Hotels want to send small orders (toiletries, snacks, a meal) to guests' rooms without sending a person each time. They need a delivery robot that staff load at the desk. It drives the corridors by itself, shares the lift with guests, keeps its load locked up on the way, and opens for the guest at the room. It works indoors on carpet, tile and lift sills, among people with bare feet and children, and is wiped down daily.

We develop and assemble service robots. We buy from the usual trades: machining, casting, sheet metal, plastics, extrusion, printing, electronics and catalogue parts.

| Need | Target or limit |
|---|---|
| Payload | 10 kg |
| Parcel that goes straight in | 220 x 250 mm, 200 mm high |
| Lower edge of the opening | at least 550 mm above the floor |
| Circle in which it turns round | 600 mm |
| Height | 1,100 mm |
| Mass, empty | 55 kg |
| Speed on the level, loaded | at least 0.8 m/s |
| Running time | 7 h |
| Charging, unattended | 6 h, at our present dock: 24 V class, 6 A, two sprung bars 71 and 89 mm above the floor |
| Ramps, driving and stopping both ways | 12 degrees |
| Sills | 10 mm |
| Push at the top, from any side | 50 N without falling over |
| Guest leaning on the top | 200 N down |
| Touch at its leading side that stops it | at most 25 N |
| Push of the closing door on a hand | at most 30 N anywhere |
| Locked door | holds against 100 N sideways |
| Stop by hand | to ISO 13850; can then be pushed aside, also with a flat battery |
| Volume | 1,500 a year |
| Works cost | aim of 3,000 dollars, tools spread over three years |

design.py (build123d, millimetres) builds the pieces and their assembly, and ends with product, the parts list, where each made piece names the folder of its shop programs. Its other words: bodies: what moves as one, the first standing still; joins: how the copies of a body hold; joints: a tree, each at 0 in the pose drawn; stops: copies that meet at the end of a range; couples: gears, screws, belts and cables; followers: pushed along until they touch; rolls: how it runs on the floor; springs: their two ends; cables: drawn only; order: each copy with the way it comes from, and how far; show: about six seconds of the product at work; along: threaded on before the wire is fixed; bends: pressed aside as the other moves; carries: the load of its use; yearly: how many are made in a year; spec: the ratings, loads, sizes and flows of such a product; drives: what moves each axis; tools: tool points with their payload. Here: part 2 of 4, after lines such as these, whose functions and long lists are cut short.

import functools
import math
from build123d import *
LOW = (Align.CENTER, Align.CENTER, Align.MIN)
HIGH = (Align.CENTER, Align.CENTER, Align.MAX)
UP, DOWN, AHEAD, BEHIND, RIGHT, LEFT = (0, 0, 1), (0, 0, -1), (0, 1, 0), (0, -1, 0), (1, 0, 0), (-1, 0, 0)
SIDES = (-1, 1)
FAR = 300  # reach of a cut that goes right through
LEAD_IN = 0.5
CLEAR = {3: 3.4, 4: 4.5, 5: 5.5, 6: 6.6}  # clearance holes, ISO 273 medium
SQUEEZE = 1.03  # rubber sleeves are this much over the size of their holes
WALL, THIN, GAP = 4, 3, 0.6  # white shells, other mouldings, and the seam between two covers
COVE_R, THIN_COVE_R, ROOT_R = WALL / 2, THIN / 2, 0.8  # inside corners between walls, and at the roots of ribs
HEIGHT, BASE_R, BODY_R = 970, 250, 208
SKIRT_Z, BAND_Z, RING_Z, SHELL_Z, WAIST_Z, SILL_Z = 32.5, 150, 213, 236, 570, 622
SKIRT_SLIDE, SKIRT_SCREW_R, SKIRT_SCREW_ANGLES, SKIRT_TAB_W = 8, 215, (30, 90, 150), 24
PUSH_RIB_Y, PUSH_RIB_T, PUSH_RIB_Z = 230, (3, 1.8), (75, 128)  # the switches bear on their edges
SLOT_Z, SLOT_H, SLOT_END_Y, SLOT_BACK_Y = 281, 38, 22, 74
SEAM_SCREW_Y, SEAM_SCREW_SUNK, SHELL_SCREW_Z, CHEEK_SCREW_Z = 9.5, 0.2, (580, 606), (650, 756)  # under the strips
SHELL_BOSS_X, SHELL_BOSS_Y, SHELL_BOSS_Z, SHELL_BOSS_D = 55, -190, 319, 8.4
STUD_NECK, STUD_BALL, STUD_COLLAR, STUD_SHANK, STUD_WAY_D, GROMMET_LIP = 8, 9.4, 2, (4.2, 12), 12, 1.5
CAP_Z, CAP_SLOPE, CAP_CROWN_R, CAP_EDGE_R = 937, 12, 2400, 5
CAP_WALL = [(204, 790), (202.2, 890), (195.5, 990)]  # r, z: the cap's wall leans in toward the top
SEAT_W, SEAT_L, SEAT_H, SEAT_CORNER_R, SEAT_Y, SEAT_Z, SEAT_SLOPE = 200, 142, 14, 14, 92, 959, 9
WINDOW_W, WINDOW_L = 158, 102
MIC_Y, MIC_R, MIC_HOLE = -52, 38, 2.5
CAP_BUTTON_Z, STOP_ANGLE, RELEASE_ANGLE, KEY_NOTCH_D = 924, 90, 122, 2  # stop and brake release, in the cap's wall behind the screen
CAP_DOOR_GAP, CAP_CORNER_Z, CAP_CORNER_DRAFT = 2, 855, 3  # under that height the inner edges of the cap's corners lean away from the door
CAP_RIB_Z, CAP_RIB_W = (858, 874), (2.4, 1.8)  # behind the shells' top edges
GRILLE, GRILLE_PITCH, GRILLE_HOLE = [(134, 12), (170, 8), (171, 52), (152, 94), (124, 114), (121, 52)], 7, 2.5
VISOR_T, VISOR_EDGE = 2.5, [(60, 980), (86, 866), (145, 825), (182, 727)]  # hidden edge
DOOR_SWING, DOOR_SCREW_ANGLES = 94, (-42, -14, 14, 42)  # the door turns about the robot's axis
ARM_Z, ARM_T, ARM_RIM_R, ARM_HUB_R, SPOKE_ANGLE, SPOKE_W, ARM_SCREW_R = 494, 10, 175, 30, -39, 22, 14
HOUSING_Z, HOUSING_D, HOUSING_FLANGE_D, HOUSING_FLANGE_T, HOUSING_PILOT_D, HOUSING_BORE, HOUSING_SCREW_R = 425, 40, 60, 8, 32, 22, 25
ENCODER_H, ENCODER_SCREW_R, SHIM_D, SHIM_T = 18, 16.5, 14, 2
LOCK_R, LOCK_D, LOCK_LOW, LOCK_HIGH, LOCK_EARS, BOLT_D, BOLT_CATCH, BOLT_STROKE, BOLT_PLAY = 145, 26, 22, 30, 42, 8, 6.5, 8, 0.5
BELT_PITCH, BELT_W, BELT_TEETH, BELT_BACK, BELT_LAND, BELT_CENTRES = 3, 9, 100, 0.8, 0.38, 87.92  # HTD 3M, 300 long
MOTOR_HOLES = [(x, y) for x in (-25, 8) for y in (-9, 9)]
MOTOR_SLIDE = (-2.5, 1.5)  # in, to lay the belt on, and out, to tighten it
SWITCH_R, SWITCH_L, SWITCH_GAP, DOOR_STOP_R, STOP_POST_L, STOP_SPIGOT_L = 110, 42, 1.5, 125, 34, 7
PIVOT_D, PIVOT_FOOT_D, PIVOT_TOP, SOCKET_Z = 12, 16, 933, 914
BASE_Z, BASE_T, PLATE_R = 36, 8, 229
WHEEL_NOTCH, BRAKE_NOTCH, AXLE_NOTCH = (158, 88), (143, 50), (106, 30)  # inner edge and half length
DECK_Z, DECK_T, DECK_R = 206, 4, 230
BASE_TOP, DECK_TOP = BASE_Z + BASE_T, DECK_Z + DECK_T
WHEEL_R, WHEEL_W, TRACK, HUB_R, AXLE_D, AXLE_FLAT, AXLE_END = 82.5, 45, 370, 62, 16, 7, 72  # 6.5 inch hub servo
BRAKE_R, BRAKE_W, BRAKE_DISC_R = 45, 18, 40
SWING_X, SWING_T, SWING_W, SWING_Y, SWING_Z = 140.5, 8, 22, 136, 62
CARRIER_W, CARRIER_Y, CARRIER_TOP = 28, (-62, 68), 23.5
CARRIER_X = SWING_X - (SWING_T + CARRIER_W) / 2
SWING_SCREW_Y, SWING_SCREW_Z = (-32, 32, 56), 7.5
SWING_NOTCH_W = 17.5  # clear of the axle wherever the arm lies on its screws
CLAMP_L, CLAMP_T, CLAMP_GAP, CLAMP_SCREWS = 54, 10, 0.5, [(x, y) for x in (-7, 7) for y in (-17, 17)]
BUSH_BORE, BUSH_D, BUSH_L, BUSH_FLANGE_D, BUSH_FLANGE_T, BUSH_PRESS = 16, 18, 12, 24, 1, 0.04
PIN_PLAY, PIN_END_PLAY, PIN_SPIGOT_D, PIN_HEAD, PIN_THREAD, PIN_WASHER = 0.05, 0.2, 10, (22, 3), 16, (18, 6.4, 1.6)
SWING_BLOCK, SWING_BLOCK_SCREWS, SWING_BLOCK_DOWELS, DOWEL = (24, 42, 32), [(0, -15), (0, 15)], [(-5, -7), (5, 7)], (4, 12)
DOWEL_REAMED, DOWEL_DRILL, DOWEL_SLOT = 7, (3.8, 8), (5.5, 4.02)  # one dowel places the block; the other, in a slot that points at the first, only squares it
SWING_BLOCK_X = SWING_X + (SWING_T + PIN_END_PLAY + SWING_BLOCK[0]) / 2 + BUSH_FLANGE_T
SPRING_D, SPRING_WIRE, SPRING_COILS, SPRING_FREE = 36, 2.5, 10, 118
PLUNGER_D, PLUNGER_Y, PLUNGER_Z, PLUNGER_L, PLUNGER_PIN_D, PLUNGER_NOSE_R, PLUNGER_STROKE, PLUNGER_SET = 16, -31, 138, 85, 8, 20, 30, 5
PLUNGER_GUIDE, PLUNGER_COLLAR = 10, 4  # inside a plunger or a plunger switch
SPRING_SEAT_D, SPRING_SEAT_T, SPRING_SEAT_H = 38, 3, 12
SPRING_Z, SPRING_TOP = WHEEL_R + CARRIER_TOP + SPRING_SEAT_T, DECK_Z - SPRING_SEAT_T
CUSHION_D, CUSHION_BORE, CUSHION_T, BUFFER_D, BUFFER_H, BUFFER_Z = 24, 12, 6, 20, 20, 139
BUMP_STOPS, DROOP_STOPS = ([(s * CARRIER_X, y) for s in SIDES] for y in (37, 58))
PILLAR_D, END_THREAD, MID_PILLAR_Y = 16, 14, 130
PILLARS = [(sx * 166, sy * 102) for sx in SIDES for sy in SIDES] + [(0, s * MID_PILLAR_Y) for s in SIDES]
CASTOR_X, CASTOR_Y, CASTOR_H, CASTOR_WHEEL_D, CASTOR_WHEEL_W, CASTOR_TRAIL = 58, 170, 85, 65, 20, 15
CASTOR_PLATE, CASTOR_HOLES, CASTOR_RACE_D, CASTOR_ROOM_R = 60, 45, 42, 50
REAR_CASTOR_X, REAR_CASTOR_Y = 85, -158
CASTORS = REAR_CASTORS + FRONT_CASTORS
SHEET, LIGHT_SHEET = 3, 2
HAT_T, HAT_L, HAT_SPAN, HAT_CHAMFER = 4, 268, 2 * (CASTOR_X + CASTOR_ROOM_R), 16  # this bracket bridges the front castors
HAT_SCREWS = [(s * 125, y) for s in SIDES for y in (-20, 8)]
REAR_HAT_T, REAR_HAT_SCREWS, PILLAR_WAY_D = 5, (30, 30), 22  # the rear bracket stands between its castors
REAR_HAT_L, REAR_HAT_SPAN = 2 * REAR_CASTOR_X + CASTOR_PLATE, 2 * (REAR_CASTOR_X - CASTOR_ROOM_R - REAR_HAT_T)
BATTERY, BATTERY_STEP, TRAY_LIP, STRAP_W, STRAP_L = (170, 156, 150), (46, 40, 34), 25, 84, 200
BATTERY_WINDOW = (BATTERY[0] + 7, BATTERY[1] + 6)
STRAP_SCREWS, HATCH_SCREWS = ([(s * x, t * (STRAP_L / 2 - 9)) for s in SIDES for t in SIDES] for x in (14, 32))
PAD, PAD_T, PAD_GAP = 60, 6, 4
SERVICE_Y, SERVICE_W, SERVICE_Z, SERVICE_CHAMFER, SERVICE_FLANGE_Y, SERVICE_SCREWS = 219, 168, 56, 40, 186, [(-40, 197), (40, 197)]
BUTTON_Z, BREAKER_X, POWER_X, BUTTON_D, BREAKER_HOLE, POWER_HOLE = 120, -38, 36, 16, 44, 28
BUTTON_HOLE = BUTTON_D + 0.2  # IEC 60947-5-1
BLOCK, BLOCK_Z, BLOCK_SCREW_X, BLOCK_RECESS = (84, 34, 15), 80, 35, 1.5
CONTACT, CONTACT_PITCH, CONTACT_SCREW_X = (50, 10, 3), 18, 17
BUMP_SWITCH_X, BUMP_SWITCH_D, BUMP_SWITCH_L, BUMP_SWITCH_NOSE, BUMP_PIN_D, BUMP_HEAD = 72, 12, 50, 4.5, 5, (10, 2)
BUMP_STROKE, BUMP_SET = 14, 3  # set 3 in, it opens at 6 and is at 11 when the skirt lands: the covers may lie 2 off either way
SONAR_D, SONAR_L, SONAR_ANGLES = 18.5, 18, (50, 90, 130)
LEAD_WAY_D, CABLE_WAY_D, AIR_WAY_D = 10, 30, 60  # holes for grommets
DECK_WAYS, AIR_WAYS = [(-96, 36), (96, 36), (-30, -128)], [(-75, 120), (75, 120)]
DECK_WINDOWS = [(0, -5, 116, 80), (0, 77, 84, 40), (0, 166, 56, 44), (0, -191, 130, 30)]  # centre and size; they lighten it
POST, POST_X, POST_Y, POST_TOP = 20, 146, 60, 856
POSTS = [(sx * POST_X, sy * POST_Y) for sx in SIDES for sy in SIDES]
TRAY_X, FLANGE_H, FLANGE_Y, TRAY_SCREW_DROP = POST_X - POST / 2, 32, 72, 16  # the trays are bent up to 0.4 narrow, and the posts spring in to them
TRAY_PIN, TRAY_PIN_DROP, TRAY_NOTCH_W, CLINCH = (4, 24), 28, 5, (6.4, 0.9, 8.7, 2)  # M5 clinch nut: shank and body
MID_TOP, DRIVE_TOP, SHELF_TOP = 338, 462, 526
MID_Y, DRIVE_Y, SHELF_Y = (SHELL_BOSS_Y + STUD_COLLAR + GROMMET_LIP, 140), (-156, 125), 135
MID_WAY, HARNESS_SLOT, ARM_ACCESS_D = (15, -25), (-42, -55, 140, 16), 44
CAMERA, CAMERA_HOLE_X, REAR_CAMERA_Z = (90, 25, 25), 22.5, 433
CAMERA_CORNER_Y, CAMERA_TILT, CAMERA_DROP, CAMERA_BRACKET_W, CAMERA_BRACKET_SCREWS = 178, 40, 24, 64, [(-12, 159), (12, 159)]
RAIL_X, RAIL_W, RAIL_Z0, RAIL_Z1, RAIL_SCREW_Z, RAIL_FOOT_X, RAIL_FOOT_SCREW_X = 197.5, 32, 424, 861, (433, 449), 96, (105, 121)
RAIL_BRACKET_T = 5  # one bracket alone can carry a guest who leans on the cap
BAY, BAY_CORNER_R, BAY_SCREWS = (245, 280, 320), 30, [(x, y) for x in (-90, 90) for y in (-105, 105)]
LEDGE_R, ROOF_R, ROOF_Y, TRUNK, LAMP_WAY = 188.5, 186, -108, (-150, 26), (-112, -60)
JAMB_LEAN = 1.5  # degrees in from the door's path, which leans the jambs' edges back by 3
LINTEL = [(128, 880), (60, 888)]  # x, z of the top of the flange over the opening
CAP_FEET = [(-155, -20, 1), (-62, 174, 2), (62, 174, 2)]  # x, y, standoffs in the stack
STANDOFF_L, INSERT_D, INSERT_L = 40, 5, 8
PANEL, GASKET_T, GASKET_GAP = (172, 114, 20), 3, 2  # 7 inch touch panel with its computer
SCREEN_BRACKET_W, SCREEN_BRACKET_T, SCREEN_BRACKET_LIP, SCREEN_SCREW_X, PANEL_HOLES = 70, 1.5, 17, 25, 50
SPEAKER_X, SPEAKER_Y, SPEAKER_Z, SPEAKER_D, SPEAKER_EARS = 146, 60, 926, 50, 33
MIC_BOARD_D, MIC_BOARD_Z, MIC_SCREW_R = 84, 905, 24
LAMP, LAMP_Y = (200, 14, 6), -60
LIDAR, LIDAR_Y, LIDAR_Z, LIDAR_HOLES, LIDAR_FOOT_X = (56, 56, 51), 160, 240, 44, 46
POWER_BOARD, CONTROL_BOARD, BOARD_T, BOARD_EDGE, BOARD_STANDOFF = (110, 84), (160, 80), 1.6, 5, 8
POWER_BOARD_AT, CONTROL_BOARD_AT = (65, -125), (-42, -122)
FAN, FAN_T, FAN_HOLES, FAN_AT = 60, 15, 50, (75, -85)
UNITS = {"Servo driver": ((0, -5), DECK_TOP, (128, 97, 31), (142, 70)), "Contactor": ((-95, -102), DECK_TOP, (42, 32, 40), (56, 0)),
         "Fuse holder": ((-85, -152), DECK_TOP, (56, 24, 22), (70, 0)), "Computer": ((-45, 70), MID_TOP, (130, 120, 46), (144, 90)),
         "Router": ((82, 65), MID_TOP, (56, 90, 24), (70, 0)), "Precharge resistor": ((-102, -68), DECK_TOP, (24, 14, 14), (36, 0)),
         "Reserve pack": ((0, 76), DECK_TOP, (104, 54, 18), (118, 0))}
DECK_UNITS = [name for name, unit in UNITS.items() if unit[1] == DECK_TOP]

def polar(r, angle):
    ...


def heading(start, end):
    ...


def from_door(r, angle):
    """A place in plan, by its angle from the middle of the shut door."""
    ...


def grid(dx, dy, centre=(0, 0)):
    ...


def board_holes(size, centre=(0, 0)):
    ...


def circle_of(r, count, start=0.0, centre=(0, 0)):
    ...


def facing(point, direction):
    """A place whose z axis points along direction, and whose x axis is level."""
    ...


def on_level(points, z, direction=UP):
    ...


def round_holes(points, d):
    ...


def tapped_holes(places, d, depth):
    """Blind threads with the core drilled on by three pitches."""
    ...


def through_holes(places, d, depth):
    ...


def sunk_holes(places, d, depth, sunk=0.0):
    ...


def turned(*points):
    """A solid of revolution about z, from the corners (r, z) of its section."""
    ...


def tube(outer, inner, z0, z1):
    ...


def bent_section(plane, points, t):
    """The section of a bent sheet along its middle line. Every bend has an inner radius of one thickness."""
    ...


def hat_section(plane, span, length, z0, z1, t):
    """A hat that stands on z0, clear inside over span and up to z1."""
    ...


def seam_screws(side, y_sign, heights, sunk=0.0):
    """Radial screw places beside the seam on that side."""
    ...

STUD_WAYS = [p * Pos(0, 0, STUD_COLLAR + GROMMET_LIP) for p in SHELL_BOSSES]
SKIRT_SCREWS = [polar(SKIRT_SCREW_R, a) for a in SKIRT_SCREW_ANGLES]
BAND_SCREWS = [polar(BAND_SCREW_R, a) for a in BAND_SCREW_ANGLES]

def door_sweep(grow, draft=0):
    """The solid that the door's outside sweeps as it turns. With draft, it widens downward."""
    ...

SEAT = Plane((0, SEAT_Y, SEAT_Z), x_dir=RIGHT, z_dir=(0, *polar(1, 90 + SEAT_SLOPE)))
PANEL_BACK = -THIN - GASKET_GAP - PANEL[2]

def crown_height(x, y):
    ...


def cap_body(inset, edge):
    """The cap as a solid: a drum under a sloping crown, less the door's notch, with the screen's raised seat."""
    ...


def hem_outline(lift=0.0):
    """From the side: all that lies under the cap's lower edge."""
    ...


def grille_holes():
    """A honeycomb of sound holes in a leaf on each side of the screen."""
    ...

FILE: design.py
def screen_bracket_line():
    """y, z along the middle of the bracket: level lips at both ends of the panel's sloping back."""
    front, rear = (SEAT.from_local_coords((0, s * (PANEL[1] / 2 + 3), PANEL_BACK - SCREEN_BRACKET_T / 2)) for s in SIDES)
    return [(front.Y - SCREEN_BRACKET_LIP, front.Z), (front.Y, front.Z), (rear.Y, rear.Z), (rear.Y + SCREEN_BRACKET_LIP, rear.Z)]


ROOF_TOP = POST_TOP + SHEET
SCREEN_BOSSES = [(s * SCREEN_SCREW_X, y + way * 6, z + SCREEN_BRACKET_T / 2) for (y, z), way in zip(screen_bracket_line()[::3], (1, -1)) for s in SIDES]
PANEL_SCREWS = [Location(SEAT) * p for p in on_level(grid(PANEL_HOLES, PANEL_HOLES), PANEL_BACK - SCREEN_BRACKET_T, DOWN)]
SPEAKER_BOSSES = [(s * SPEAKER_X + e * SPEAKER_EARS, SPEAKER_Y, SPEAKER_Z) for s in SIDES for e in SIDES]
MIC_BOSSES = [(x, y, MIC_BOARD_Z) for x, y in circle_of(MIC_SCREW_R, 3, 90, (0, MIC_Y))]
FOOT_BOSSES = [(x, y, ROOF_TOP + n * STANDOFF_L) for x, y, n in CAP_FEET]


def on_cap_wall(angle):
    """A button's place, square to the cap's leaning wall."""
    wall = Edge.make_spline([Vector(p) for p in CAP_WALL])
    point = wall.find_intersection_points(Axis((0, CAP_BUTTON_Z, 0), RIGHT))[0]
    rise = wall.tangent_at(point)
    return facing((*polar(point.X, angle), CAP_BUTTON_Z), (*polar(rise.Y, angle), -rise.X))


CAP_BUTTONS = [on_cap_wall(angle) for angle in (STOP_ANGLE, RELEASE_ANGLE)]
KEY_NOTCH = CAP_BUTTONS[0] * Pos(0, BUTTON_D / 2)


def cap_ribs():
    """The shells bear on them at the top of each seam. The cap is centred on the door's pivot, and so holds the seam rails clear of the door."""
    (z0, z1), (w0, w1), r = CAP_RIB_Z, CAP_RIB_W, BODY_R - WALL
    with BuildPart() as ribs:
        add(turned((r - 2.5, z0), (r, z0), (r - 0.25, z1 - 1), (r - 2.5, z1)))
        with BuildSketch(Plane.YZ):
            with Locations(*grid(2 * SEAM_SCREW_Y, 0)):
                Polygon((-w0 / 2, z0), (w0 / 2, z0), (w1 / 2, z1), (-w1 / 2, z1), align=None)
        extrude(amount=FAR, both=True, mode=Mode.INTERSECT)
    return ribs.part


def cap_skin():
    with BuildPart() as skin:
        add(cap_body(0, CAP_EDGE_R))
        add(cap_ribs())
        add(cap_body(THIN, CAP_EDGE_R - THIN), mode=Mode.SUBTRACT)
        add(door_sweep(CAP_DOOR_GAP, CAP_CORNER_DRAFT), mode=Mode.SUBTRACT)
        extrude(hem_outline(), amount=FAR, both=True, mode=Mode.SUBTRACT)
    return skin.part


def cap_bosses():
    with BuildPart() as bosses:
        for points, d in ((SCREEN_BOSSES + SPEAKER_BOSSES + MIC_BOSSES, 6), (FOOT_BOSSES, INSERT_D + 4.4), ([(0, 0, SOCKET_Z)], PIVOT_D + 4.4)):
            with Locations(*points):
                Cone(d / 2, d / 2 + 0.6, 50, align=LOW)
        add(cap_body(THIN / 2, CAP_EDGE_R - THIN / 2), mode=Mode.INTERSECT)
    return bosses.part

def cap_pilots():
    """Cored holes of the bosses: 2.9 tapping screws, M4 inserts and the socket of the door's pivot."""
    with BuildPart() as pilots:
        for x, y, z in SCREEN_BOSSES + SPEAKER_BOSSES + MIC_BOSSES:
            top = SEAT_Z + (y - SEAT_Y) * math.tan(math.radians(SEAT_SLOPE)) if (x, y, z) in SCREEN_BOSSES else crown_height(x, y)
            with Locations((x, y, z)):
                Cone(1.2, 1, top - THIN - 0.5 - z, align=LOW)
        for x, y, z in FOOT_BOSSES:
            with Locations((x, y, z)):
                Cylinder(INSERT_D / 2, INSERT_L + 1, align=LOW)
                Cone(INSERT_D / 2 - 0.2, INSERT_D / 2 - 0.5, crown_height(x, y) - THIN - 0.5 - z, align=LOW)
        with Locations((0, 0, SOCKET_Z)):
            Cone(PIVOT_D / 2 + 0.3, PIVOT_D / 2 + 0.1, PIVOT_TOP - SOCKET_Z, align=LOW)
    return pilots.part


def cap_openings():
    with BuildPart() as openings:
        for lift, grow in ((-THIN - 1, -0.6), (1, 2.4)):
            with BuildSketch(SEAT.offset(lift)):
                RectangleRounded(WINDOW_W + grow, WINDOW_L + grow, 2 + grow / 2)
        loft(ruled=True)
        for points, d in ((grille_holes(), GRILLE_HOLE), ([(0, MIC_Y), *circle_of(MIC_R, 6, 90, (0, MIC_Y))], MIC_HOLE)):
            with Locations(*[(x, y, crown_height(x, y) - THIN / 2) for x, y in points]):
                Cylinder(d / 2, 2 * THIN)
    return openings.part


def cap_moulding():
    with BuildPart() as cap:
        add(cap_skin())
        add(cap_bosses())
        add(cap_pilots(), mode=Mode.SUBTRACT)
        add(cap_openings(), mode=Mode.SUBTRACT)
    return cap.part


def make_cap():
    with BuildPart() as cap:
        add(cap_moulding())
        through_holes(CAP_BUTTONS, BUTTON_HOLE, 2 * THIN)
        through_holes([KEY_NOTCH], KEY_NOTCH_D, 2 * THIN)
    return cap.part


def visor_drum(inset):
    points = [(r - inset, z) for r, z in CAP_WALL]
    with BuildPart() as drum:
        with BuildSketch(Plane((0, 0, 0), x_dir=BEHIND, z_dir=LEFT)):
            with BuildLine():
                Spline(*points)
                Polyline(points[-1], (0, points[-1][1]), (0, SILL_Z), (points[0][0], SILL_Z), points[0])
            make_face()
        revolve(axis=Axis.Z)
    return drum.part


def make_visor():
    """The dark window in the sensor shell's dip, which the front camera looks through."""
    with BuildPart() as visor:
        add(visor_drum(0))
        add(visor_drum(VISOR_T), mode=Mode.SUBTRACT)
        extrude(hem_outline(-GAP / 2), amount=FAR, both=True, mode=Mode.INTERSECT)
        with BuildSketch(Plane.YZ):
            Polygon(*VISOR_EDGE, (FAR, VISOR_EDGE[-1][1]), (FAR, VISOR_EDGE[0][1]), align=None)
        extrude(amount=FAR, both=True, mode=Mode.INTERSECT)
    return visor.part


def make_screen_gasket():
    with BuildPart() as gasket:
        with BuildSketch():
            RectangleRounded(PANEL[0], PANEL[1], 3)
            RectangleRounded(WINDOW_W + 2, WINDOW_L + 2, 2, mode=Mode.SUBTRACT)
        extrude(amount=GASKET_T)
    return gasket.part


def make_screen_bracket():
    with BuildPart() as bracket:
        extrude(bent_section(Plane.YZ, screen_bracket_line(), SCREEN_BRACKET_T), amount=SCREEN_BRACKET_W / 2, both=True)
        through_holes([Location(p) for p in SCREEN_BOSSES] + PANEL_SCREWS, CLEAR[3], 2 * SCREEN_BRACKET_T)
    return bracket.part


def bay_box(inset, z0, z1, y0=None):
    """The bay with 1 degree of draft, inset from the liner's outside. With y0: a slab of its width that runs toward the door to y0."""
    with BuildPart() as box:
        for z in (z0, z1):
            grow = THIN - inset + (z - SHELF_TOP - THIN) * math.tan(math.radians(1))
            with BuildSketch(Plane.XY.offset(z)):
                if y0:
                    Rectangle(BAY[0] + 2 * grow, -y0, align=(Align.CENTER, Align.MAX))
                else:
                    RectangleRounded(BAY[0] + 2 * grow, BAY[1] + 2 * grow, BAY_CORNER_R + grow)
        loft(ruled=True)
        if not y0:
            fillet(box.faces().sort_by(Axis.Z)[0].edges(), 10 - inset)
    return box.part


BAY_TOP, LEDGE_Z = SHELF_TOP + THIN + BAY[2] + LAMP[2], SILL_Z - 2 * THIN  # the full height is clear under the lamp


LEDGE_EDGE_R = LEDGE_R - 0.08


def bay_bound():
    """What the turning door leaves free."""
    low, high = SHELF_TOP - 50, BAY_TOP + 50
    return turned((0, low), (LEDGE_R + 1.2, low), (LEDGE_EDGE_R, LEDGE_Z), (LEDGE_EDGE_R - (high - LEDGE_Z) * math.tan(math.radians(JAMB_LEAN)), high), (0, high))


def bay_with_opening(inset, top):
    """The bay, whose front wall rounds into the ledge between the jambs of the opening."""
    floor, ledge = SHELF_TOP + inset, LEDGE_Z + inset
    with BuildPart() as bay:
        add(bay_box(inset, floor, top))
        with Locations((0, 0, ledge)):
            Box(2 * FAR, 2 * FAR, top - ledge, align=LOW)
        fillet(bay.edges(Select.NEW).group_by(Axis.Z)[0], THIN_COVE_R + inset)
        add(bay_box(inset, floor, top, -FAR), mode=Mode.INTERSECT)
        add(bay_box(inset, floor, top))
    return bay.part


def bay_liner_moulding():
    with BuildPart() as liner:
        add(bay_with_opening(0, BAY_TOP))
        add(bay_with_opening(THIN, BAY_TOP + 5), mode=Mode.SUBTRACT)
        add(bay_bound(), mode=Mode.INTERSECT)
    return liner.part


def make_bay_liner():
    with BuildPart() as liner:
        add(bay_liner_moulding())
        sunk_holes(on_level(BAY_SCREWS, SHELF_TOP + THIN), 3, 2 * THIN)
    return liner.part


# ==== Chassis ====
def in_plan(place, points):
    return [tuple((place * Location(p)).position)[:2] for p in points]


def both_halves(points):
    return points + [(-x, -y) for x, y in points]


def at_each(centres, points):
    return [(cx + x, cy + y) for cx, cy in centres for x, y in points]


HAT_FEET, SWING_BLOCKS = at_each([(0, CASTOR_Y)], HAT_SCREWS), grid(2 * SWING_BLOCK_X, 0, (0, SWING_Y))
REAR_HAT_FEET = grid(*REAR_HAT_SCREWS, (0, REAR_CASTOR_Y))
SPRINGS, PLUNGERS = grid(2 * CARRIER_X, 0), grid(2 * CARRIER_X, 0, (0, PLUNGER_Y))
DOWELS = at_each(SWING_BLOCKS, SWING_BLOCK_DOWELS)
HOUSING_SCREWS, ARM_SCREWS, ENCODER_SCREWS = circle_of(HOUSING_SCREW_R, 3, 30), circle_of(ARM_SCREW_R, 4, 45), circle_of(ENCODER_SCREW_R, 2)
LIDAR_FEET = grid(2 * LIDAR_FOOT_X, 28, (0, LIDAR_Y))


def unit_holes(*names):
    return [p for name in names for p in grid(*UNITS[name][3], UNITS[name][0])]


def make_base_plate():
    """The battery and each wheel with its axle come out downward through it."""
    with BuildPart() as plate:
        with BuildSketch(Plane.XY.offset(BASE_Z)) as outline:
            Circle(PLATE_R)
            for x, y in (WHEEL_NOTCH, BRAKE_NOTCH, AXLE_NOTCH):
                with Locations(*grid(2 * x + 100, 0)):
                    RectangleRounded(100, 2 * y, 4, mode=Mode.SUBTRACT)
            fillet([v for v in outline.vertices() if abs(v.X) > WHEEL_NOTCH[0] + 20 and abs(abs(v.Y) - WHEEL_NOTCH[1]) < 1], 3)
            RectangleRounded(*BATTERY_WINDOW, 3, mode=Mode.SUBTRACT)
            with Locations(*[(x, y + math.copysign(CASTOR_ROOM_R, y)) for x, y in CASTORS]):
                SlotCenterToCenter(2 * CASTOR_ROOM_R, 2 * CASTOR_ROOM_R, rotation=90, mode=Mode.SUBTRACT)
            fillet([v for v in outline.vertices() if abs(v.Y) > abs(REAR_CASTOR_Y) and math.hypot(v.X, v.Y) > PLATE_R - 0.1], 3)
            round_holes(PILLARS, CLEAR[6])
            round_holes(at_each(SWING_BLOCKS, SWING_BLOCK_SCREWS) + DROOP_STOPS, 6)
            round_holes(DOWELS, DOWEL[0])
            round_holes(REAR_HAT_FEET + HAT_FEET + STRAP_SCREWS + HATCH_SCREWS + both_halves(SKIRT_SCREWS), 5)
        extrude(amount=BASE_T)
    return plate.part


def make_deck():
    with BuildPart() as deck:
        with BuildSketch(Plane.XY.offset(DECK_Z)):
            Circle(DECK_R)
            round_holes(PILLARS + POSTS + BUMP_STOPS, CLEAR[6])
            round_holes(SPRINGS, 5)
            round_holes(PLUNGERS, PLUNGER_D)
            round_holes(SERVICE_SCREWS, CLEAR[5])
            round_holes(both_halves(BAND_SCREWS) + LIDAR_FEET + unit_holes(*DECK_UNITS), 4)
            round_holes(board_holes(POWER_BOARD, POWER_BOARD_AT), 3)
            round_holes(DECK_WAYS, CABLE_WAY_D)
            round_holes(AIR_WAYS, AIR_WAY_D)
            for x, y, *size in DECK_WINDOWS:
                with Locations((x, y)):
                    RectangleRounded(*size, 10, mode=Mode.SUBTRACT)
        extrude(amount=DECK_T)
    return deck.part


def make_castor_bracket():
    """Its outer corners, on the side of +y, are cut back to the base plate's edge."""
    with BuildPart() as bracket:
        extrude(hat_section(Plane.XZ, HAT_SPAN, HAT_L, BASE_TOP, CASTOR_H, HAT_T), amount=CASTOR_PLATE / 2, both=True)
        inner, outer = ShapeList(e for e in bracket.edges().filter_by(Axis.Z) if abs(e.center().X) > HAT_L / 2 - 1).group_by(Axis.Y)
        chamfer(outer, HAT_CHAMFER)
        fillet(inner, 5)
        through_holes(on_level(HAT_SCREWS, BASE_TOP) + on_level(at_each(grid(2 * CASTOR_X, 0), grid(CASTOR_HOLES, CASTOR_HOLES)), CASTOR_H), CLEAR[5], 2 * HAT_T)
    return bracket.part


def make_rear_castor_bracket():
    """A hat on its crown, with a castor under each brim. The rear pillar stands on the base plate, in a notch of the crown."""
    with BuildPart() as bracket:
        extrude(hat_section(Plane.XZ, REAR_HAT_SPAN, REAR_HAT_L, CASTOR_H, BASE_TOP, REAR_HAT_T), amount=CASTOR_PLATE / 2, both=True)
        fillet([e for e in bracket.edges().filter_by(Axis.Z) if abs(e.center().X) > REAR_HAT_L / 2 - 1], 5)
        through_holes(on_level(grid(*REAR_HAT_SCREWS), BASE_TOP), CLEAR[5], 2 * REAR_HAT_T)
        through_holes(on_level(at_each(grid(2 * REAR_CASTOR_X, 0), grid(CASTOR_HOLES, CASTOR_HOLES)), CASTOR_H), CLEAR[5], 2 * REAR_HAT_T)
        through_holes(on_level([(0, -MID_PILLAR_Y - REAR_CASTOR_Y)], BASE_TOP), PILLAR_WAY_D, 2 * REAR_HAT_T)
    return bracket.part


def make_castor_plate():
    with BuildPart() as plate:
        with BuildSketch():
            RectangleRounded(CASTOR_PLATE, CASTOR_PLATE, 6)
            round_holes(grid(CASTOR_HOLES, CASTOR_HOLES), CLEAR[5])
        extrude(amount=-SHEET)
        add(turned((0, -SHEET), (CASTOR_RACE_D / 2 - 4, -SHEET), (CASTOR_RACE_D / 2 - 1, -7), (5, -7), (5, -13.2), (7, -13.2), (6, -15), (0, -15)))  # upper race and king pin
    return plate.part


CASTOR_AXLE_Z = CASTOR_WHEEL_D / 2 - CASTOR_H


def make_castor_fork():
    """The wheel trails toward -y."""
    inside = CASTOR_WHEEL_W + 4
    with BuildPart() as fork:
        leg = inside / 2 + LIGHT_SHEET / 2
        extrude(bent_section(Plane.XZ, [(-leg, -CASTOR_H), (-leg, -12), (leg, -12), (leg, -CASTOR_H)], LIGHT_SHEET), amount=CASTOR_WHEEL_D, both=True)
        with BuildSketch(Plane.YZ):
            Polygon((CASTOR_RACE_D / 2, -11), (-CASTOR_RACE_D / 2, -11), (-CASTOR_TRAIL - 8, CASTOR_AXLE_Z), (-CASTOR_TRAIL + 7, CASTOR_AXLE_Z - 4), (CASTOR_RACE_D / 2, -18), align=None)
            with Locations((-CASTOR_TRAIL, CASTOR_AXLE_Z)):
                Circle(8.5)
        extrude(amount=inside, both=True, mode=Mode.INTERSECT)
        add(turned((0, -11), (CASTOR_RACE_D / 2, -11), (CASTOR_RACE_D / 2 - 1, -7.1), (0, -7.1)))  # lower race
        Cylinder(5.1, 30, mode=Mode.SUBTRACT)
        with Locations(facing((0, -CASTOR_TRAIL, CASTOR_AXLE_Z), RIGHT)):
            Cylinder(3, inside + 8)
    return fork.part


def make_castor_wheel():
    with BuildPart() as wheel:
        with Locations(facing((0, -CASTOR_TRAIL, CASTOR_AXLE_Z), RIGHT)):
            Cylinder(CASTOR_WHEEL_D / 2, CASTOR_WHEEL_W)
            fillet(wheel.edges().filter_by(GeomType.CIRCLE), 5)
            Cylinder(8, CASTOR_WHEEL_W + 3.6)
            Cylinder(3.1, 2 * CASTOR_WHEEL_W, mode=Mode.SUBTRACT)
    return wheel.part


def make_pillar():
    """Hexagon bar, which a spanner holds while its screws are tightened."""
    length, r = DECK_Z - BASE_TOP, PILLAR_D / 2 - LEAD_IN
    with BuildPart() as pillar:
        with BuildSketch():
            RegularPolygon(PILLAR_D / 2, 6, major_radius=False)
        extrude(amount=length)
        add(turned((0, 0), (r, 0), (r + 3, 3), (r + 3, length - 3), (r, length), (0, length)), mode=Mode.INTERSECT)
        tapped_holes([facing((0, 0, length), UP), facing((0, 0, 0), DOWN)], 6, END_THREAD)
    return pillar.part


def make_buffer_post():
    length = DECK_Z - BUFFER_Z
    with BuildPart() as post:
        Cylinder(PILLAR_D / 2, length, align=LOW)
        chamfer(post.edges().filter_by(GeomType.CIRCLE), LEAD_IN)
        tapped_holes([facing((0, 0, length), UP), facing((0, 0, 0), DOWN)], 6, END_THREAD)
    return post.part


CLAMP_SEAT, CLAMP_THREAD, SEAT_THREAD = CLAMP_GAP - AXLE_FLAT, 14, 10


def swing_screws(x, way=RIGHT):
    return [facing((x, y, SWING_SCREW_Z), way) for y in SWING_SCREW_Y]


def make_wheel_carrier():
    """Around the axle, which runs along x. It lies in the round-topped groove, and the clamp bar presses on its flat."""
    with BuildPart() as carrier:
        with BuildSketch(Plane.YZ):
            with Locations((CARRIER_Y[0], CLAMP_SEAT)):
                Rectangle(CARRIER_Y[1] - CARRIER_Y[0], CARRIER_TOP - CLAMP_SEAT, align=Align.MIN)
            with Locations((0, -AXLE_D / 2)):
                SlotCenterToCenter(AXLE_D, AXLE_D, rotation=90, mode=Mode.SUBTRACT)
        extrude(amount=CARRIER_W / 2, both=True)
        through_holes(swing_screws(0), CLEAR[6], CARRIER_W)
        tapped_holes(on_level(CLAMP_SCREWS, CLAMP_SEAT, DOWN), 6, CLAMP_THREAD)
        tapped_holes(on_level([(0, 0)], CARRIER_TOP), 5, SEAT_THREAD)
    return carrier.part


SWING_EYE = (SWING_Y, SWING_Z - WHEEL_R)


def make_swing_arm():
    """Around the axle, which passes through its notch and seats in the carrier alone."""
    rear, front = SWING_SCREW_Y[0], SWING_SCREW_Y[-1]
    with BuildPart() as arm:
        with BuildSketch(Plane.YZ):
            with Locations(((rear + front) / 2, SWING_SCREW_Z)):
                SlotCenterToCenter(front - rear, 2 * (SWING_SCREW_Z - CLAMP_SEAT))
            SlotArc(Edge.make_line((front, SWING_SCREW_Z), SWING_EYE), SWING_W)
            with Locations((0, -AXLE_D / 2)):
                SlotCenterToCenter(AXLE_D, SWING_NOTCH_W, rotation=90, mode=Mode.SUBTRACT)
            round_holes([(y, SWING_SCREW_Z) for y in SWING_SCREW_Y], 6)
            round_holes([SWING_EYE], PIN_SPIGOT_D)  # H7
        extrude(amount=SWING_T / 2, both=True)
    return arm.part


SWING_BORE = facing((0, 0, SWING_Z - BASE_TOP), RIGHT)
DOWEL_SLOT_ANGLE = heading(*SWING_BLOCK_DOWELS)


def make_swing_block():
    with BuildPart() as block:
        Box(*SWING_BLOCK, align=LOW)
        through_holes([SWING_BORE], BUSH_D, SWING_BLOCK[0])  # H7 for the bushes
        chamfer(block.edges().filter_by(GeomType.CIRCLE), LEAD_IN)
        through_holes(on_level(SWING_BLOCK_SCREWS, 0), CLEAR[6], SWING_BLOCK[2])
        through_holes(on_level(SWING_BLOCK_DOWELS, 0), *DOWEL_DRILL)
        through_holes(on_level(SWING_BLOCK_DOWELS[:1], 0), DOWEL[0], DOWEL_REAMED)
        with BuildSketch():
            with Locations(SWING_BLOCK_DOWELS[1]):
                SlotOverall(*DOWEL_SLOT, rotation=DOWEL_SLOT_ANGLE)
        extrude(amount=DOWEL_REAMED, mode=Mode.SUBTRACT)
    return block.part


def swing_pin_profile():
    """r, z from the spigot's end to the head. The shoulder, at z = 0, is drawn against the arm."""
    spigot, r, end, journal = PIN_SPIGOT_D / 2 - 0.015, (BUSH_BORE - PIN_PLAY) / 2, LEAD_IN - SWING_T, SWING_BLOCK[0] + 2 * BUSH_FLANGE_T + PIN_END_PLAY
    return [(spigot - LEAD_IN, end), (spigot, end + LEAD_IN), (spigot, 0), (r - LEAD_IN, 0), (r, LEAD_IN), (r, journal), (PIN_HEAD[0] / 2, journal), (PIN_HEAD[0] / 2, journal + PIN_HEAD[1])]


def make_swing_pin():
    profile = swing_pin_profile()
    with BuildPart() as pin:
        add(turned((0, profile[0][1]), *profile, (0, profile[-1][1])))
        tapped_holes(on_level([(0, 0)], profile[0][1], DOWN), 6, PIN_THREAD)
    return pin.part


def spring_seat_profile():
    r = SPRING_D / 2 - SPRING_WIRE - 0.25
    return [(r - 1, SPRING_SEAT_H), (r, SPRING_SEAT_H - 3), (r, SPRING_SEAT_T), (SPRING_SEAT_D / 2, SPRING_SEAT_T), (SPRING_SEAT_D / 2, 0)]


def make_spring_seat():
    return turned((CLEAR[5] / 2, 0), *spring_seat_profile()[::-1], (CLEAR[5] / 2, SPRING_SEAT_H))


def make_axle_clamp():
    with BuildPart() as clamp:
        with BuildSketch(Plane.XY.offset(-AXLE_FLAT)):
            RectangleRounded(CARRIER_W, CLAMP_L, 4)
            round_holes(CLAMP_SCREWS, CLEAR[6])
        extrude(amount=-CLAMP_T)
    return clamp.part


def make_bush():
    low, r = BUSH_FLANGE_T - BUSH_L, (BUSH_D + BUSH_PRESS) / 2
    return turned((BUSH_BORE / 2, low), (r - 0.4, low), (r, low + 0.8), (r, 0), (BUSH_FLANGE_D / 2, 0), (BUSH_FLANGE_D / 2, BUSH_FLANGE_T),
                  (BUSH_BORE / 2 + 0.3, BUSH_FLANGE_T), (BUSH_BORE / 2, BUSH_FLANGE_T - 0.3))


def make_spring():
    return tube(SPRING_D, SPRING_D - 2 * SPRING_WIRE, 0, SPRING_TOP - SPRING_Z)


def plunger_barrel(d, length, pin, stroke):
    """A threaded barrel below z = 0, with a bore for its pin and a chamber for the pin's collar."""
    r, bore, chamber, back = d / 2, pin / 2 + 0.05, pin / 2 + 1.1, -PLUNGER_GUIDE - PLUNGER_COLLAR - stroke
    return turned((0, -length), (r - LEAD_IN, -length), (r, LEAD_IN - length), (r, -LEAD_IN), (r - LEAD_IN, 0), (bore, 0), (bore, -PLUNGER_GUIDE), (chamber, -PLUNGER_GUIDE), (chamber, back), (0, back))


def plunger_stem(pin, set_in):
    """r, z of the pin's inner end, pushed in by set_in."""
    z = -PLUNGER_GUIDE - set_in
    return [(0, z - PLUNGER_COLLAR), (pin / 2 + 1, z - PLUNGER_COLLAR), (pin / 2 + 1, z), (pin / 2, z)]


def make_plunger_body():
    with BuildPart() as body:
        add(plunger_barrel(PLUNGER_D, PLUNGER_L, PLUNGER_PIN_D, PLUNGER_STROKE))
        with BuildSketch(Plane.XY.offset(-PLUNGER_L)):
            RegularPolygon(4, 6, major_radius=False)  # for the key that sets it
        extrude(amount=6, mode=Mode.SUBTRACT)
    return body.part


def make_plunger_pin():
    """Its crowned nose slides on the carrier."""
    r, tip = PLUNGER_PIN_D / 2, PLUNGER_Z - WHEEL_R - CARRIER_TOP
    stem, shoulder = plunger_stem(PLUNGER_PIN_D, PLUNGER_SET), (r, tip - PLUNGER_NOSE_R + math.sqrt(PLUNGER_NOSE_R ** 2 - r * r))
    with BuildPart() as part:
        with BuildSketch(Plane.XZ):
            with BuildLine():
                Polyline((0, tip), *stem, shoulder)
                TangentArc((0, tip), shoulder, tangent=(1, 0))
            make_face()
        revolve(axis=Axis.Z)
    return part.part


def make_cushion():
    return tube(CUSHION_D, CUSHION_BORE - 0.5, 0, CUSHION_T)


def rubber_buffer(d, height, thread, stud):
    with BuildPart() as buffer:
        Cylinder(d / 2, height, align=LOW)
        fillet(buffer.edges().sort_by(Axis.Z)[-1], 2)
        Cylinder(thread / 2, stud, align=HIGH)
    return buffer.part


def about_x(*points):
    with BuildPart() as part:
        with BuildSketch():
            Polygon(*points, align=None)
        revolve(axis=Axis.X)
    return part.part


HUB_BEARING_R, HUB_BEARING_X, HUB_BEARING_W, STATOR_R, STATOR_W = 17.5, 12, 8, 52, 22


def make_hub_stator():
    """Fixed axle, wound core and cable bore of the hub motor. Its axis is x, and +x points outward."""
    with BuildPart() as stator:
        with BuildSketch(Plane.YZ):
            Circle(STATOR_R)
            with PolarLocations(STATOR_R - 8, 27):
                Rectangle(20, 3, mode=Mode.SUBTRACT)
        extrude(amount=STATOR_W / 2, both=True)
        add(about_x((-AXLE_END, 3.5), (-AXLE_END, AXLE_D / 2), (HUB_BEARING_X + HUB_BEARING_W, AXLE_D / 2), (HUB_BEARING_X + HUB_BEARING_W, 0), (-STATOR_W, 0), (-STATOR_W, 3.5)))
        with Locations((-AXLE_END, 0, -AXLE_FLAT)):
            Box(CARRIER_W - 2, AXLE_D, AXLE_D, align=(Align.MIN, Align.CENTER, Align.MAX), mode=Mode.SUBTRACT)
    return stator.part


def make_hub_bearing():
    return about_x((0, AXLE_D / 2), (0, HUB_BEARING_R), (HUB_BEARING_W, HUB_BEARING_R), (HUB_BEARING_W, AXLE_D / 2))

def make_hub_rotor():
    """Magnet drum with its two screwed covers."""
    seat, gap, x, side = HUB_BEARING_R + 0.05, STATOR_R + 1, HUB_BEARING_X, WHEEL_W / 2 - 1.5
    end = x + HUB_BEARING_W + 0.3
    with BuildPart() as rotor:
        add(about_x((-side, seat), (-side, 30), (2 - side, 34), (2 - side, 54), (-side, 56), (-side, HUB_R), (side, HUB_R), (side, 56), (side - 2, 54), (side - 2, 34), (WHEEL_W / 2, 28),
                    (WHEEL_W / 2, 0), (end, 0), (end, seat), (x, seat), (x, 24), (15, 28), (15, gap), (-15, gap), (-15, 28), (-x, 24), (-x, seat)))
        with BuildSketch(*[Plane.YZ.offset(s * (side - 2)) for s in SIDES]):
            with PolarLocations(48, 6):
                Circle(3.5)
        extrude(amount=1.8, both=True)
    return rotor.part


BRAKE_FACE = 1 - WHEEL_W / 2


def make_hub_brake():
    """The magnet body on the fixed axle. Its springs clamp the disc whenever its coil is without current."""
    back, pocket = BRAKE_FACE - BRAKE_W, BRAKE_DISC_R + 1
    return about_x((back, AXLE_D / 2), (back, BRAKE_R), (BRAKE_FACE, BRAKE_R), (BRAKE_FACE, 25), (BRAKE_FACE - 2, 25), (BRAKE_FACE - 2, pocket), (BRAKE_FACE - 6, pocket), (BRAKE_FACE - 6, AXLE_D / 2))


def make_brake_disc():
    inner, outer, cover = BRAKE_FACE - 5.8, BRAKE_FACE - 2.2, BRAKE_FACE + 0.5
    return about_x((inner, 19), (inner, BRAKE_DISC_R), (outer, BRAKE_DISC_R), (outer, 24), (cover, 24), (cover, 19))


def make_tyre():
    with BuildPart() as tyre:
        with BuildSketch() as section:
            with Locations((0, HUB_R)):
                Rectangle(WHEEL_W, WHEEL_R - HUB_R, align=(Align.CENTER, Align.MIN))
            fillet(section.vertices().group_by(Axis.Y)[-1], 10)
            with Locations(*[(s * 6, WHEEL_R) for s in SIDES]):
                Rectangle(2, 4, mode=Mode.SUBTRACT)
        revolve(axis=Axis.X)
        for side in SIDES:  # tread blocks on the shoulders
            with BuildSketch(Plane.YZ.offset(side * 9)):
                with PolarLocations(WHEEL_R, 30, 3):
                    Rectangle(6, 2.5)
            extrude(amount=side * WHEEL_W / 2, mode=Mode.SUBTRACT)
    return tyre.part


HATCH_Z, STRAP_Z = BASE_Z - LIGHT_SHEET, BASE_Z + BATTERY[2] + PAD_GAP


def make_battery_tray():
    """A hatch under the base plate, which holds the battery up against the strap's pad."""
    wall, z = BATTERY[0] / 2 + 0.5 + LIGHT_SHEET / 2, HATCH_Z + LIGHT_SHEET / 2
    with BuildPart() as tray:
        extrude(bent_section(Plane.XZ, [(-wall, z + TRAY_LIP), (-wall, z), (wall, z), (wall, z + TRAY_LIP)], LIGHT_SHEET), amount=BATTERY[1] / 2 - 2, both=True)
        with BuildSketch(Plane.XY.offset(HATCH_Z)):
            RectangleRounded(STRAP_W, STRAP_L, 5)
            round_holes(HATCH_SCREWS, CLEAR[5])
        extrude(amount=LIGHT_SHEET)
        fillet([e for e in tray.edges().filter_by(Axis.Z) if abs(abs(e.center().X) - STRAP_W / 2) < 0.1 and abs(e.center().Y) < BATTERY[1] / 2], 15)  # roots of the tabs
    return tray.part


def make_battery_strap():
    with BuildPart() as strap:
        extrude(hat_section(Plane.YZ, BATTERY[1] + 1, STRAP_L, BASE_TOP, STRAP_Z, LIGHT_SHEET), amount=STRAP_W / 2, both=True)
        fillet([e for e in strap.edges().filter_by(Axis.Z) if abs(e.center().Y) > STRAP_L / 2 - 1], 5)
        through_holes(on_level(STRAP_SCREWS, BASE_TOP), CLEAR[5], 2 * LIGHT_SHEET)
    return strap.part


def make_battery_pad():
    with BuildPart() as pad:
        Box(PAD, PAD, PAD_T, align=HIGH)
    return pad.part


STEP_CORNER = Vector(-BATTERY[0] / 2, BATTERY[1] / 2, BASE_Z + BATTERY[2] - BATTERY_STEP[2])
BATTERY_SOCKET, BATTERY_DATA = (STEP_CORNER + (x, -BATTERY_STEP[1] / 2, 4) for x in (31, 11))


def make_battery():
    """Its sockets face up in a step, so that it passes the base plate with its plugs in."""
    with BuildPart() as battery:
        with Locations((0, 0, BASE_Z)):
            Box(*BATTERY, align=LOW)
        fillet(battery.edges(), 4)
        with Locations(STEP_CORNER):
            Box(*BATTERY_STEP, align=(Align.MIN, Align.MAX, Align.MIN), mode=Mode.SUBTRACT)
        for socket, width in ((BATTERY_SOCKET, 18), (BATTERY_DATA, 10)):  # keyed sockets: XT60, and CAN of the management board
            with Locations(socket):
                Box(width, 10, 4, align=HIGH)
    return battery.part


def on_service_face(points, y):
    return [facing((x, y, z), AHEAD) for x, z in points]


BLOCK_SCREWS = grid(2 * BLOCK_SCREW_X, 0, (0, BLOCK_Z))
CONTACT_CENTRES = [(0, BLOCK_Z + s * CONTACT_PITCH / 2) for s in SIDES]
CONTACT_Y = SERVICE_Y + BLOCK[2] - BLOCK_RECESS
LEAD_HOLE, BLOCK_SINK = 7, (6.5, 3.5)
BUMP_SWITCH_HOLES = grid(2 * BUMP_SWITCH_X, 0, (0, BUTTON_Z))


def make_service_bracket():
    y, z = SERVICE_Y - SHEET / 2, DECK_Z - SHEET / 2
    with BuildPart() as bracket:
        extrude(bent_section(Plane.YZ, [(SERVICE_FLANGE_Y, z), (y, z), (y, SERVICE_Z)], SHEET), amount=SERVICE_W / 2, both=True)
        chamfer(bracket.edges().filter_by(Axis.Y).group_by(Axis.Z)[0], SERVICE_CHAMFER)
        through_holes(on_level(SERVICE_SCREWS, DECK_Z), CLEAR[5], 2 * SHEET)
        through_holes(on_service_face([(x, BUTTON_Z) for x in (BREAKER_X, POWER_X)], SERVICE_Y), BUTTON_HOLE, 2 * SHEET)
        through_holes(on_service_face(CONTACT_CENTRES, SERVICE_Y), LEAD_WAY_D, 2 * SHEET)
        through_holes(on_service_face([(0, BUTTON_Z)], SERVICE_Y), CABLE_WAY_D, 2 * SHEET)  # passes the middle sonar's plug
        through_holes(on_service_face(BLOCK_SCREWS, SERVICE_Y), 3, 2 * SHEET)
        through_holes(on_service_face(BUMP_SWITCH_HOLES, SERVICE_Y), BUMP_SWITCH_D, 2 * SHEET)
    return bracket.part


def make_contact_block():
    """Insulates the two charging contacts, which lie in its pockets. Its face points to +z."""
    rows = [s * CONTACT_PITCH / 2 for s in SIDES]
    with BuildPart() as block:
        Box(*BLOCK, align=LOW)
        with BuildSketch(Plane.XY.offset(BLOCK[2])):
            with Locations(*[(0, y) for y in rows]):
                RectangleRounded(CONTACT[0] + 0.4, CONTACT[1] + 0.4, 3.2)
        extrude(amount=-BLOCK_RECESS, mode=Mode.SUBTRACT)
        through_holes(on_level([(0, y) for y in rows], 0), LEAD_HOLE, BLOCK[2])
        tapped_holes(on_level(grid(2 * CONTACT_SCREW_X, CONTACT_PITCH), BLOCK[2] - BLOCK_RECESS), 3, 9)
        with Locations(*on_level(grid(2 * BLOCK_SCREW_X, 0), BLOCK[2])):
            CounterBoreHole(CLEAR[3] / 2, BLOCK_SINK[0] / 2, BLOCK_SINK[1], BLOCK[2])
    return block.part


def make_charging_contact():
    """Its lead is soldered to its back."""
    with BuildPart() as contact:
        with BuildSketch():
            RectangleRounded(CONTACT[0], CONTACT[1], 3)
        extrude(amount=CONTACT[2])
        sunk_holes(on_level(grid(2 * CONTACT_SCREW_X, 0), CONTACT[2]), 3, 2 * CONTACT[2])
    return contact.part


BUTTON_DEPTH, STOP_HEAD_D, STOP_RISE, STOP_STROKE, BREAKER = 30, 30, 27, 4, (34, 18, 38)


def make_stop_button():
    with BuildPart() as button:
        add(turned((0, -BUTTON_DEPTH), (7.5, -BUTTON_DEPTH), (7.5, -10), (BUTTON_D / 2, -10), (BUTTON_D / 2, 0), (10, 0), (10, 5), (5.1, 5), (5.1, -STOP_STROKE), (0, -STOP_STROKE)))
        with Locations((0, BUTTON_D / 2)):  # key against the twist of the release
            Cylinder(KEY_NOTCH_D / 2 - 0.15, 2, align=HIGH)
    return button.part


def make_stop_head():
    r = STOP_HEAD_D / 2
    return turned((0, 0), (5, 0), (5, 13), (r, 14), (r, 23), (r - 3, 26), (0, STOP_RISE))


def push_button(rise):
    return turned((0, -BUTTON_DEPTH), (7.5, -BUTTON_DEPTH), (7.5, -10), (BUTTON_D / 2, -10), (BUTTON_D / 2, 0), (9.5, 0), (9.5, 0.6 * rise), (6, 0.7 * rise), (6, rise), (0, rise))


def make_main_breaker():
    """Fitted from behind the bracket. Its knob is pulled to isolate the battery, and pushed to reset."""
    with BuildPart() as breaker:
        with Locations((0, 0, -SHEET)):
            Box(*BREAKER, align=HIGH)
        add(turned((0, -SHEET), (BUTTON_D / 2, -SHEET), (BUTTON_D / 2, 7), (4, 7), (4, 18), (7, 20), (7, 23), (0, 23)))
    return breaker.part


def make_bump_switch():
    return plunger_barrel(BUMP_SWITCH_D, BUMP_SWITCH_L, BUMP_PIN_D, BUMP_STROKE)


def make_bump_plunger():
    """Its flat head bears on the skirt's rib."""
    r, (head, t), tip = BUMP_PIN_D / 2, BUMP_HEAD, PUSH_RIB_Y + SKIRT_SLIDE - SERVICE_Y - BUMP_SWITCH_NOSE
    return turned(*plunger_stem(BUMP_PIN_D, BUMP_SET), (r, tip - t), (head / 2, tip - t), (head / 2, tip - LEAD_IN), (head / 2 - LEAD_IN, tip), (0, tip))


def panel_nut(d, flats):
    with BuildPart() as nut:
        with BuildSketch():
            RegularPolygon(flats / 2, 6, major_radius=False)
            Circle(d / 2, mode=Mode.SUBTRACT)
        extrude(amount=4)
    return nut.part


def grommet(hole, t):
    """A push-in rubber bush for a plate t thick."""
    r, bore = SQUEEZE * hole / 2, hole / 2 - 1.5
    return turned((bore, -t), (r - 0.5, -t), (r, 1 - t), (r, 0), (r + 2, 0), (r + 2, GROMMET_LIP), (bore, GROMMET_LIP))


def make_slot_grommet():
    length, width = HARNESS_SLOT[2:]
    with BuildPart() as sleeve:
        for grow, height in (((SQUEEZE - 1) * width, -SHEET), (4, GROMMET_LIP)):
            with BuildSketch():
                SlotOverall(length + grow, width + grow)
                SlotOverall(length - 3, width - 3, mode=Mode.SUBTRACT)
            extrude(amount=height)
    return sleeve.part


def make_sonar():
    r = SQUEEZE * SONAR_D / 2
    return turned((0, -SONAR_L), (r - 1, -SONAR_L), (r, 2 - SONAR_L), (r, 0), (7.5, 0), (7.5, -0.5), (0, -0.5))


# ==== Upper frame ====
TRAY_TOPS = (MID_TOP, DRIVE_TOP, SHELF_TOP)
POST_CORE, POST_VOID, POST_CHAMFER = 5, 4, 1


def post_section():
    with BuildSketch() as section:
        Rectangle(POST, POST)
        chamfer(section.vertices(), POST_CHAMFER)
        Circle(POST_CORE / 2, mode=Mode.SUBTRACT)
        with GridLocations(12, 12, 2, 2):
            Rectangle(POST_VOID, POST_VOID, mode=Mode.SUBTRACT)
    return section.sketch


POST_SCREW_HOLES, POST_PIN_HOLES = ([facing((POST / 2, 0, top - drop - DECK_TOP), RIGHT) for top in TRAY_TOPS] for drop in (TRAY_SCREW_DROP, TRAY_PIN_DROP))
POST_SLOT_HOLE = facing((0, POST / 2, SLOT_Z - DECK_TOP), AHEAD)


def make_post():
    with BuildPart() as post:
        extrude(post_section(), amount=POST_TOP - DECK_TOP)
        tapped_holes([facing((0, 0, POST_TOP - DECK_TOP), UP), facing((0, 0, 0), DOWN)], 6, END_THREAD + 2)
        through_holes(POST_SCREW_HOLES, CLEAR[5], POST + 1)
        through_holes(POST_PIN_HOLES, TRAY_PIN[0], POST + 1)
        through_holes([POST_SLOT_HOLE], 5, POST + 1)
    return post.part


def beside_posts(x, z):
    """Four places that face outward, at x to each side."""
    return [facing((s * x, y, z), (s, 0, 0)) for s in SIDES for y in (-POST_Y, POST_Y)]


def tray(top, y0, y1, corner):
    """A plate whose two side flanges land on pins in the posts. The screws come from outside, through the posts, into its clinch nuts."""
    x, z = TRAY_X - SHEET / 2, top - SHEET / 2
    with BuildPart() as plate:
        with BuildSketch(Plane.XY.offset(top)) as outline:
            with Locations((0, (y0 + y1) / 2)):
                Rectangle(2 * (TRAY_X - 2 * SHEET), y1 - y0)
            chamfer(outline.vertices(), corner)
        extrude(amount=-SHEET)
        extrude(bent_section(Plane.XZ, [(-x, top - FLANGE_H), (-x, z), (x, z), (x, top - FLANGE_H)], SHEET), amount=FLANGE_Y, both=True)
        through_holes(beside_posts(TRAY_X, top - TRAY_SCREW_DROP), CLINCH[0], 2 * SHEET)
        with BuildSketch(Plane.YZ):
            with Locations(*grid(2 * POST_Y, 0, (0, top - FLANGE_H))):
                half, depth = TRAY_NOTCH_W / 2, FLANGE_H - TRAY_PIN_DROP + TRAY_PIN[0] / 2
                Polygon((-half - 2, 0), (half + 2, 0), (half, 2), (half, depth), (-half, depth), (-half, 2), align=None)
        extrude(amount=FAR, both=True, mode=Mode.SUBTRACT)
    return plate.part


def door_side_flange(top, y, drop):
    return bent_section(Plane.YZ, [(y + 4 * SHEET, top - SHEET / 2), (y + SHEET / 2, top - SHEET / 2), (y + SHEET / 2, top - drop)], SHEET)


def make_electronics_tray():
    with BuildPart() as plate:
        add(tray(MID_TOP, MID_Y[0] + 2 * SHEET, MID_Y[1], 20))
        extrude(door_side_flange(MID_TOP, MID_Y[0], FLANGE_H), amount=SHELL_BOSS_X + 14, both=True)
        through_holes(STUD_WAYS, STUD_WAY_D, 2 * SHEET)
        through_holes(on_level(unit_holes("Computer", "Router") + grid(FAN_HOLES, FAN_HOLES, FAN_AT) + board_holes(CONTROL_BOARD, CONTROL_BOARD_AT), MID_TOP), 3, 2 * SHEET)
        with BuildSketch(Plane.XY.offset(MID_TOP)):
            for x, y, d in ((*MID_WAY, CABLE_WAY_D), (*FAN_AT, FAN - 3)):
                with Locations((x, y)):
                    Circle(d / 2)
            with Locations(HARNESS_SLOT[:2]):
                SlotOverall(*HARNESS_SLOT[2:])
        extrude(amount=-SHEET, mode=Mode.SUBTRACT)
    return plate.part


MOTOR_PLACE = Location((0, BELT_CENTRES, DRIVE_TOP - SHEET))
MOTOR_SCREWS = in_plan(MOTOR_PLACE, MOTOR_HOLES)
SWITCHES = [from_door(SWITCH_R, SPOKE_ANGLE + a) for a in (0, DOOR_SWING)]  # each sees the spoke over the last 6 degrees
STOP_LEAD = math.degrees(math.asin((SPOKE_W + CUSHION_D) / 2 / DOOR_STOP_R)) + 1  # the encoder stops the door one degree short of the cushions
DOOR_STOPS = [from_door(DOOR_STOP_R, SPOKE_ANGLE - STOP_LEAD), from_door(DOOR_STOP_R, SPOKE_ANGLE + DOOR_SWING + STOP_LEAD)]
LOCK_AT = from_door(LOCK_R, SPOKE_ANGLE + math.degrees(math.asin(((SPOKE_W + BOLT_D) / 2 + BOLT_PLAY) / LOCK_R)))
LOCK_PLACE, LOCK_SCREWS = Location((*LOCK_AT, DRIVE_TOP)), grid(LOCK_EARS, 0, LOCK_AT)
RAIL_FEET = [(s * x, 0) for s in SIDES for x in RAIL_FOOT_SCREW_X]
REAR_CAMERA = facing((0, DRIVE_Y[0], REAR_CAMERA_Z), BEHIND)


def camera_screws(camera, t):
    return [camera * facing((s * CAMERA_HOLE_X, 0, -t), DOWN) for s in SIDES]


def make_drive_tray():
    with BuildPart() as plate:
        add(tray(DRIVE_TOP, DRIVE_Y[0] + 2 * SHEET, DRIVE_Y[1], 40))
        extrude(door_side_flange(DRIVE_TOP, DRIVE_Y[0], DRIVE_TOP - REAR_CAMERA_Z + CAMERA[1] / 2), amount=CAMERA_BRACKET_W / 2, both=True)
        through_holes(camera_screws(REAR_CAMERA, 0), CLEAR[3], 2 * SHEET)
        with BuildSketch(Plane.XY.offset(DRIVE_TOP)):
            Circle(HOUSING_PILOT_D / 2 + 0.1)
            for points, d in ((HOUSING_SCREWS, CLEAR[4]), (DOOR_STOPS, CLEAR[6]), (RAIL_FEET, CLEAR[5]), (SWITCHES, 8), ([LOCK_AT], LOCK_D + 0.4), (LOCK_SCREWS, 4)):
                with Locations(*points):
                    Circle(d / 2)
            for points, d in ((MOTOR_SCREWS, CLEAR[3]), ([(0, BELT_CENTRES)], 11)):
                with Locations(*[(x, y + sum(MOTOR_SLIDE) / 2) for x, y in points]):
                    SlotCenterToCenter(MOTOR_SLIDE[1] - MOTOR_SLIDE[0], d, rotation=90)
        extrude(amount=-SHEET, mode=Mode.SUBTRACT)
    return plate.part


def make_shelf():
    with BuildPart() as shelf:
        add(tray(SHELF_TOP, -SHELF_Y, SHELF_Y, 20))
        through_holes(on_level(BAY_SCREWS, SHELF_TOP), 3, 2 * SHEET)
        through_holes(on_level([(0, 0)], SHELF_TOP), ARM_ACCESS_D, 2 * SHEET)  # a key reaches the arm's screws, to change the belt
    return shelf.part


def lintel():
    """The roof's upturned flange, which keeps fingers out of the cap."""
    y, z = ROOF_Y + SHEET / 2, POST_TOP + SHEET / 2
    right = [(LINTEL[0][0], POST_TOP - 1), *LINTEL]
    with BuildPart() as flange:
        extrude(bent_section(Plane.YZ, [(y + 4 * SHEET, z), (y, z), (y, HEIGHT)], SHEET), amount=FAR, both=True)
        with BuildSketch(Plane.XZ):
            Polygon(*right, *[(-x, z) for x, z in right[::-1]], align=None)
        extrude(amount=FAR, mode=Mode.INTERSECT)
    return flange.part


def make_roof_plate():
    edge = ROOF_Y + 2 * SHEET
    with BuildPart() as roof:
        with BuildSketch(Plane.XY.offset(POST_TOP)) as outline:
            Circle(ROOF_R)
            with Locations((0, edge)):
                Rectangle(2 * FAR, FAR, align=(Align.CENTER, Align.MAX), mode=Mode.SUBTRACT)
            fillet([v for v in outline.vertices() if abs(v.Y - edge) < 0.1], 10)
            with Locations(*[foot[:2] for foot in CAP_FEET]):  # ears for the cap's feet
                Circle(9)
            round_holes(POSTS, CLEAR[6])
            round_holes([(0, 0)], CLEAR[5])
            round_holes([foot[:2] for foot in CAP_FEET] + CAMERA_BRACKET_SCREWS, CLEAR[4])
            round_holes([TRUNK], CABLE_WAY_D)
            round_holes([LAMP_WAY], LEAD_WAY_D)
        extrude(amount=SHEET)
        add(lintel())
    return roof.part


def rail_screws(x):
    return [facing((x, 0, z), RIGHT) for z in RAIL_SCREW_Z]


def make_rail_bracket():
    x, z = RAIL_X - RAIL_BRACKET_T / 2, DRIVE_TOP + RAIL_BRACKET_T / 2
    with BuildPart() as bracket:
        extrude(bent_section(Plane.XZ, [(RAIL_FOOT_X, z), (x, z), (x, RAIL_Z0)], RAIL_BRACKET_T), amount=RAIL_W / 2, both=True)
        through_holes(on_level(RAIL_FEET[2:], DRIVE_TOP), CLEAR[5], 2 * RAIL_BRACKET_T)
        through_holes(rail_screws(RAIL_X), 3, 2 * RAIL_BRACKET_T)
    return bracket.part


RAIL_HOLES = [p for s in SIDES for p in seam_screws(1, s, SHELL_SCREW_Z + CHEEK_SCREW_Z, WALL)]
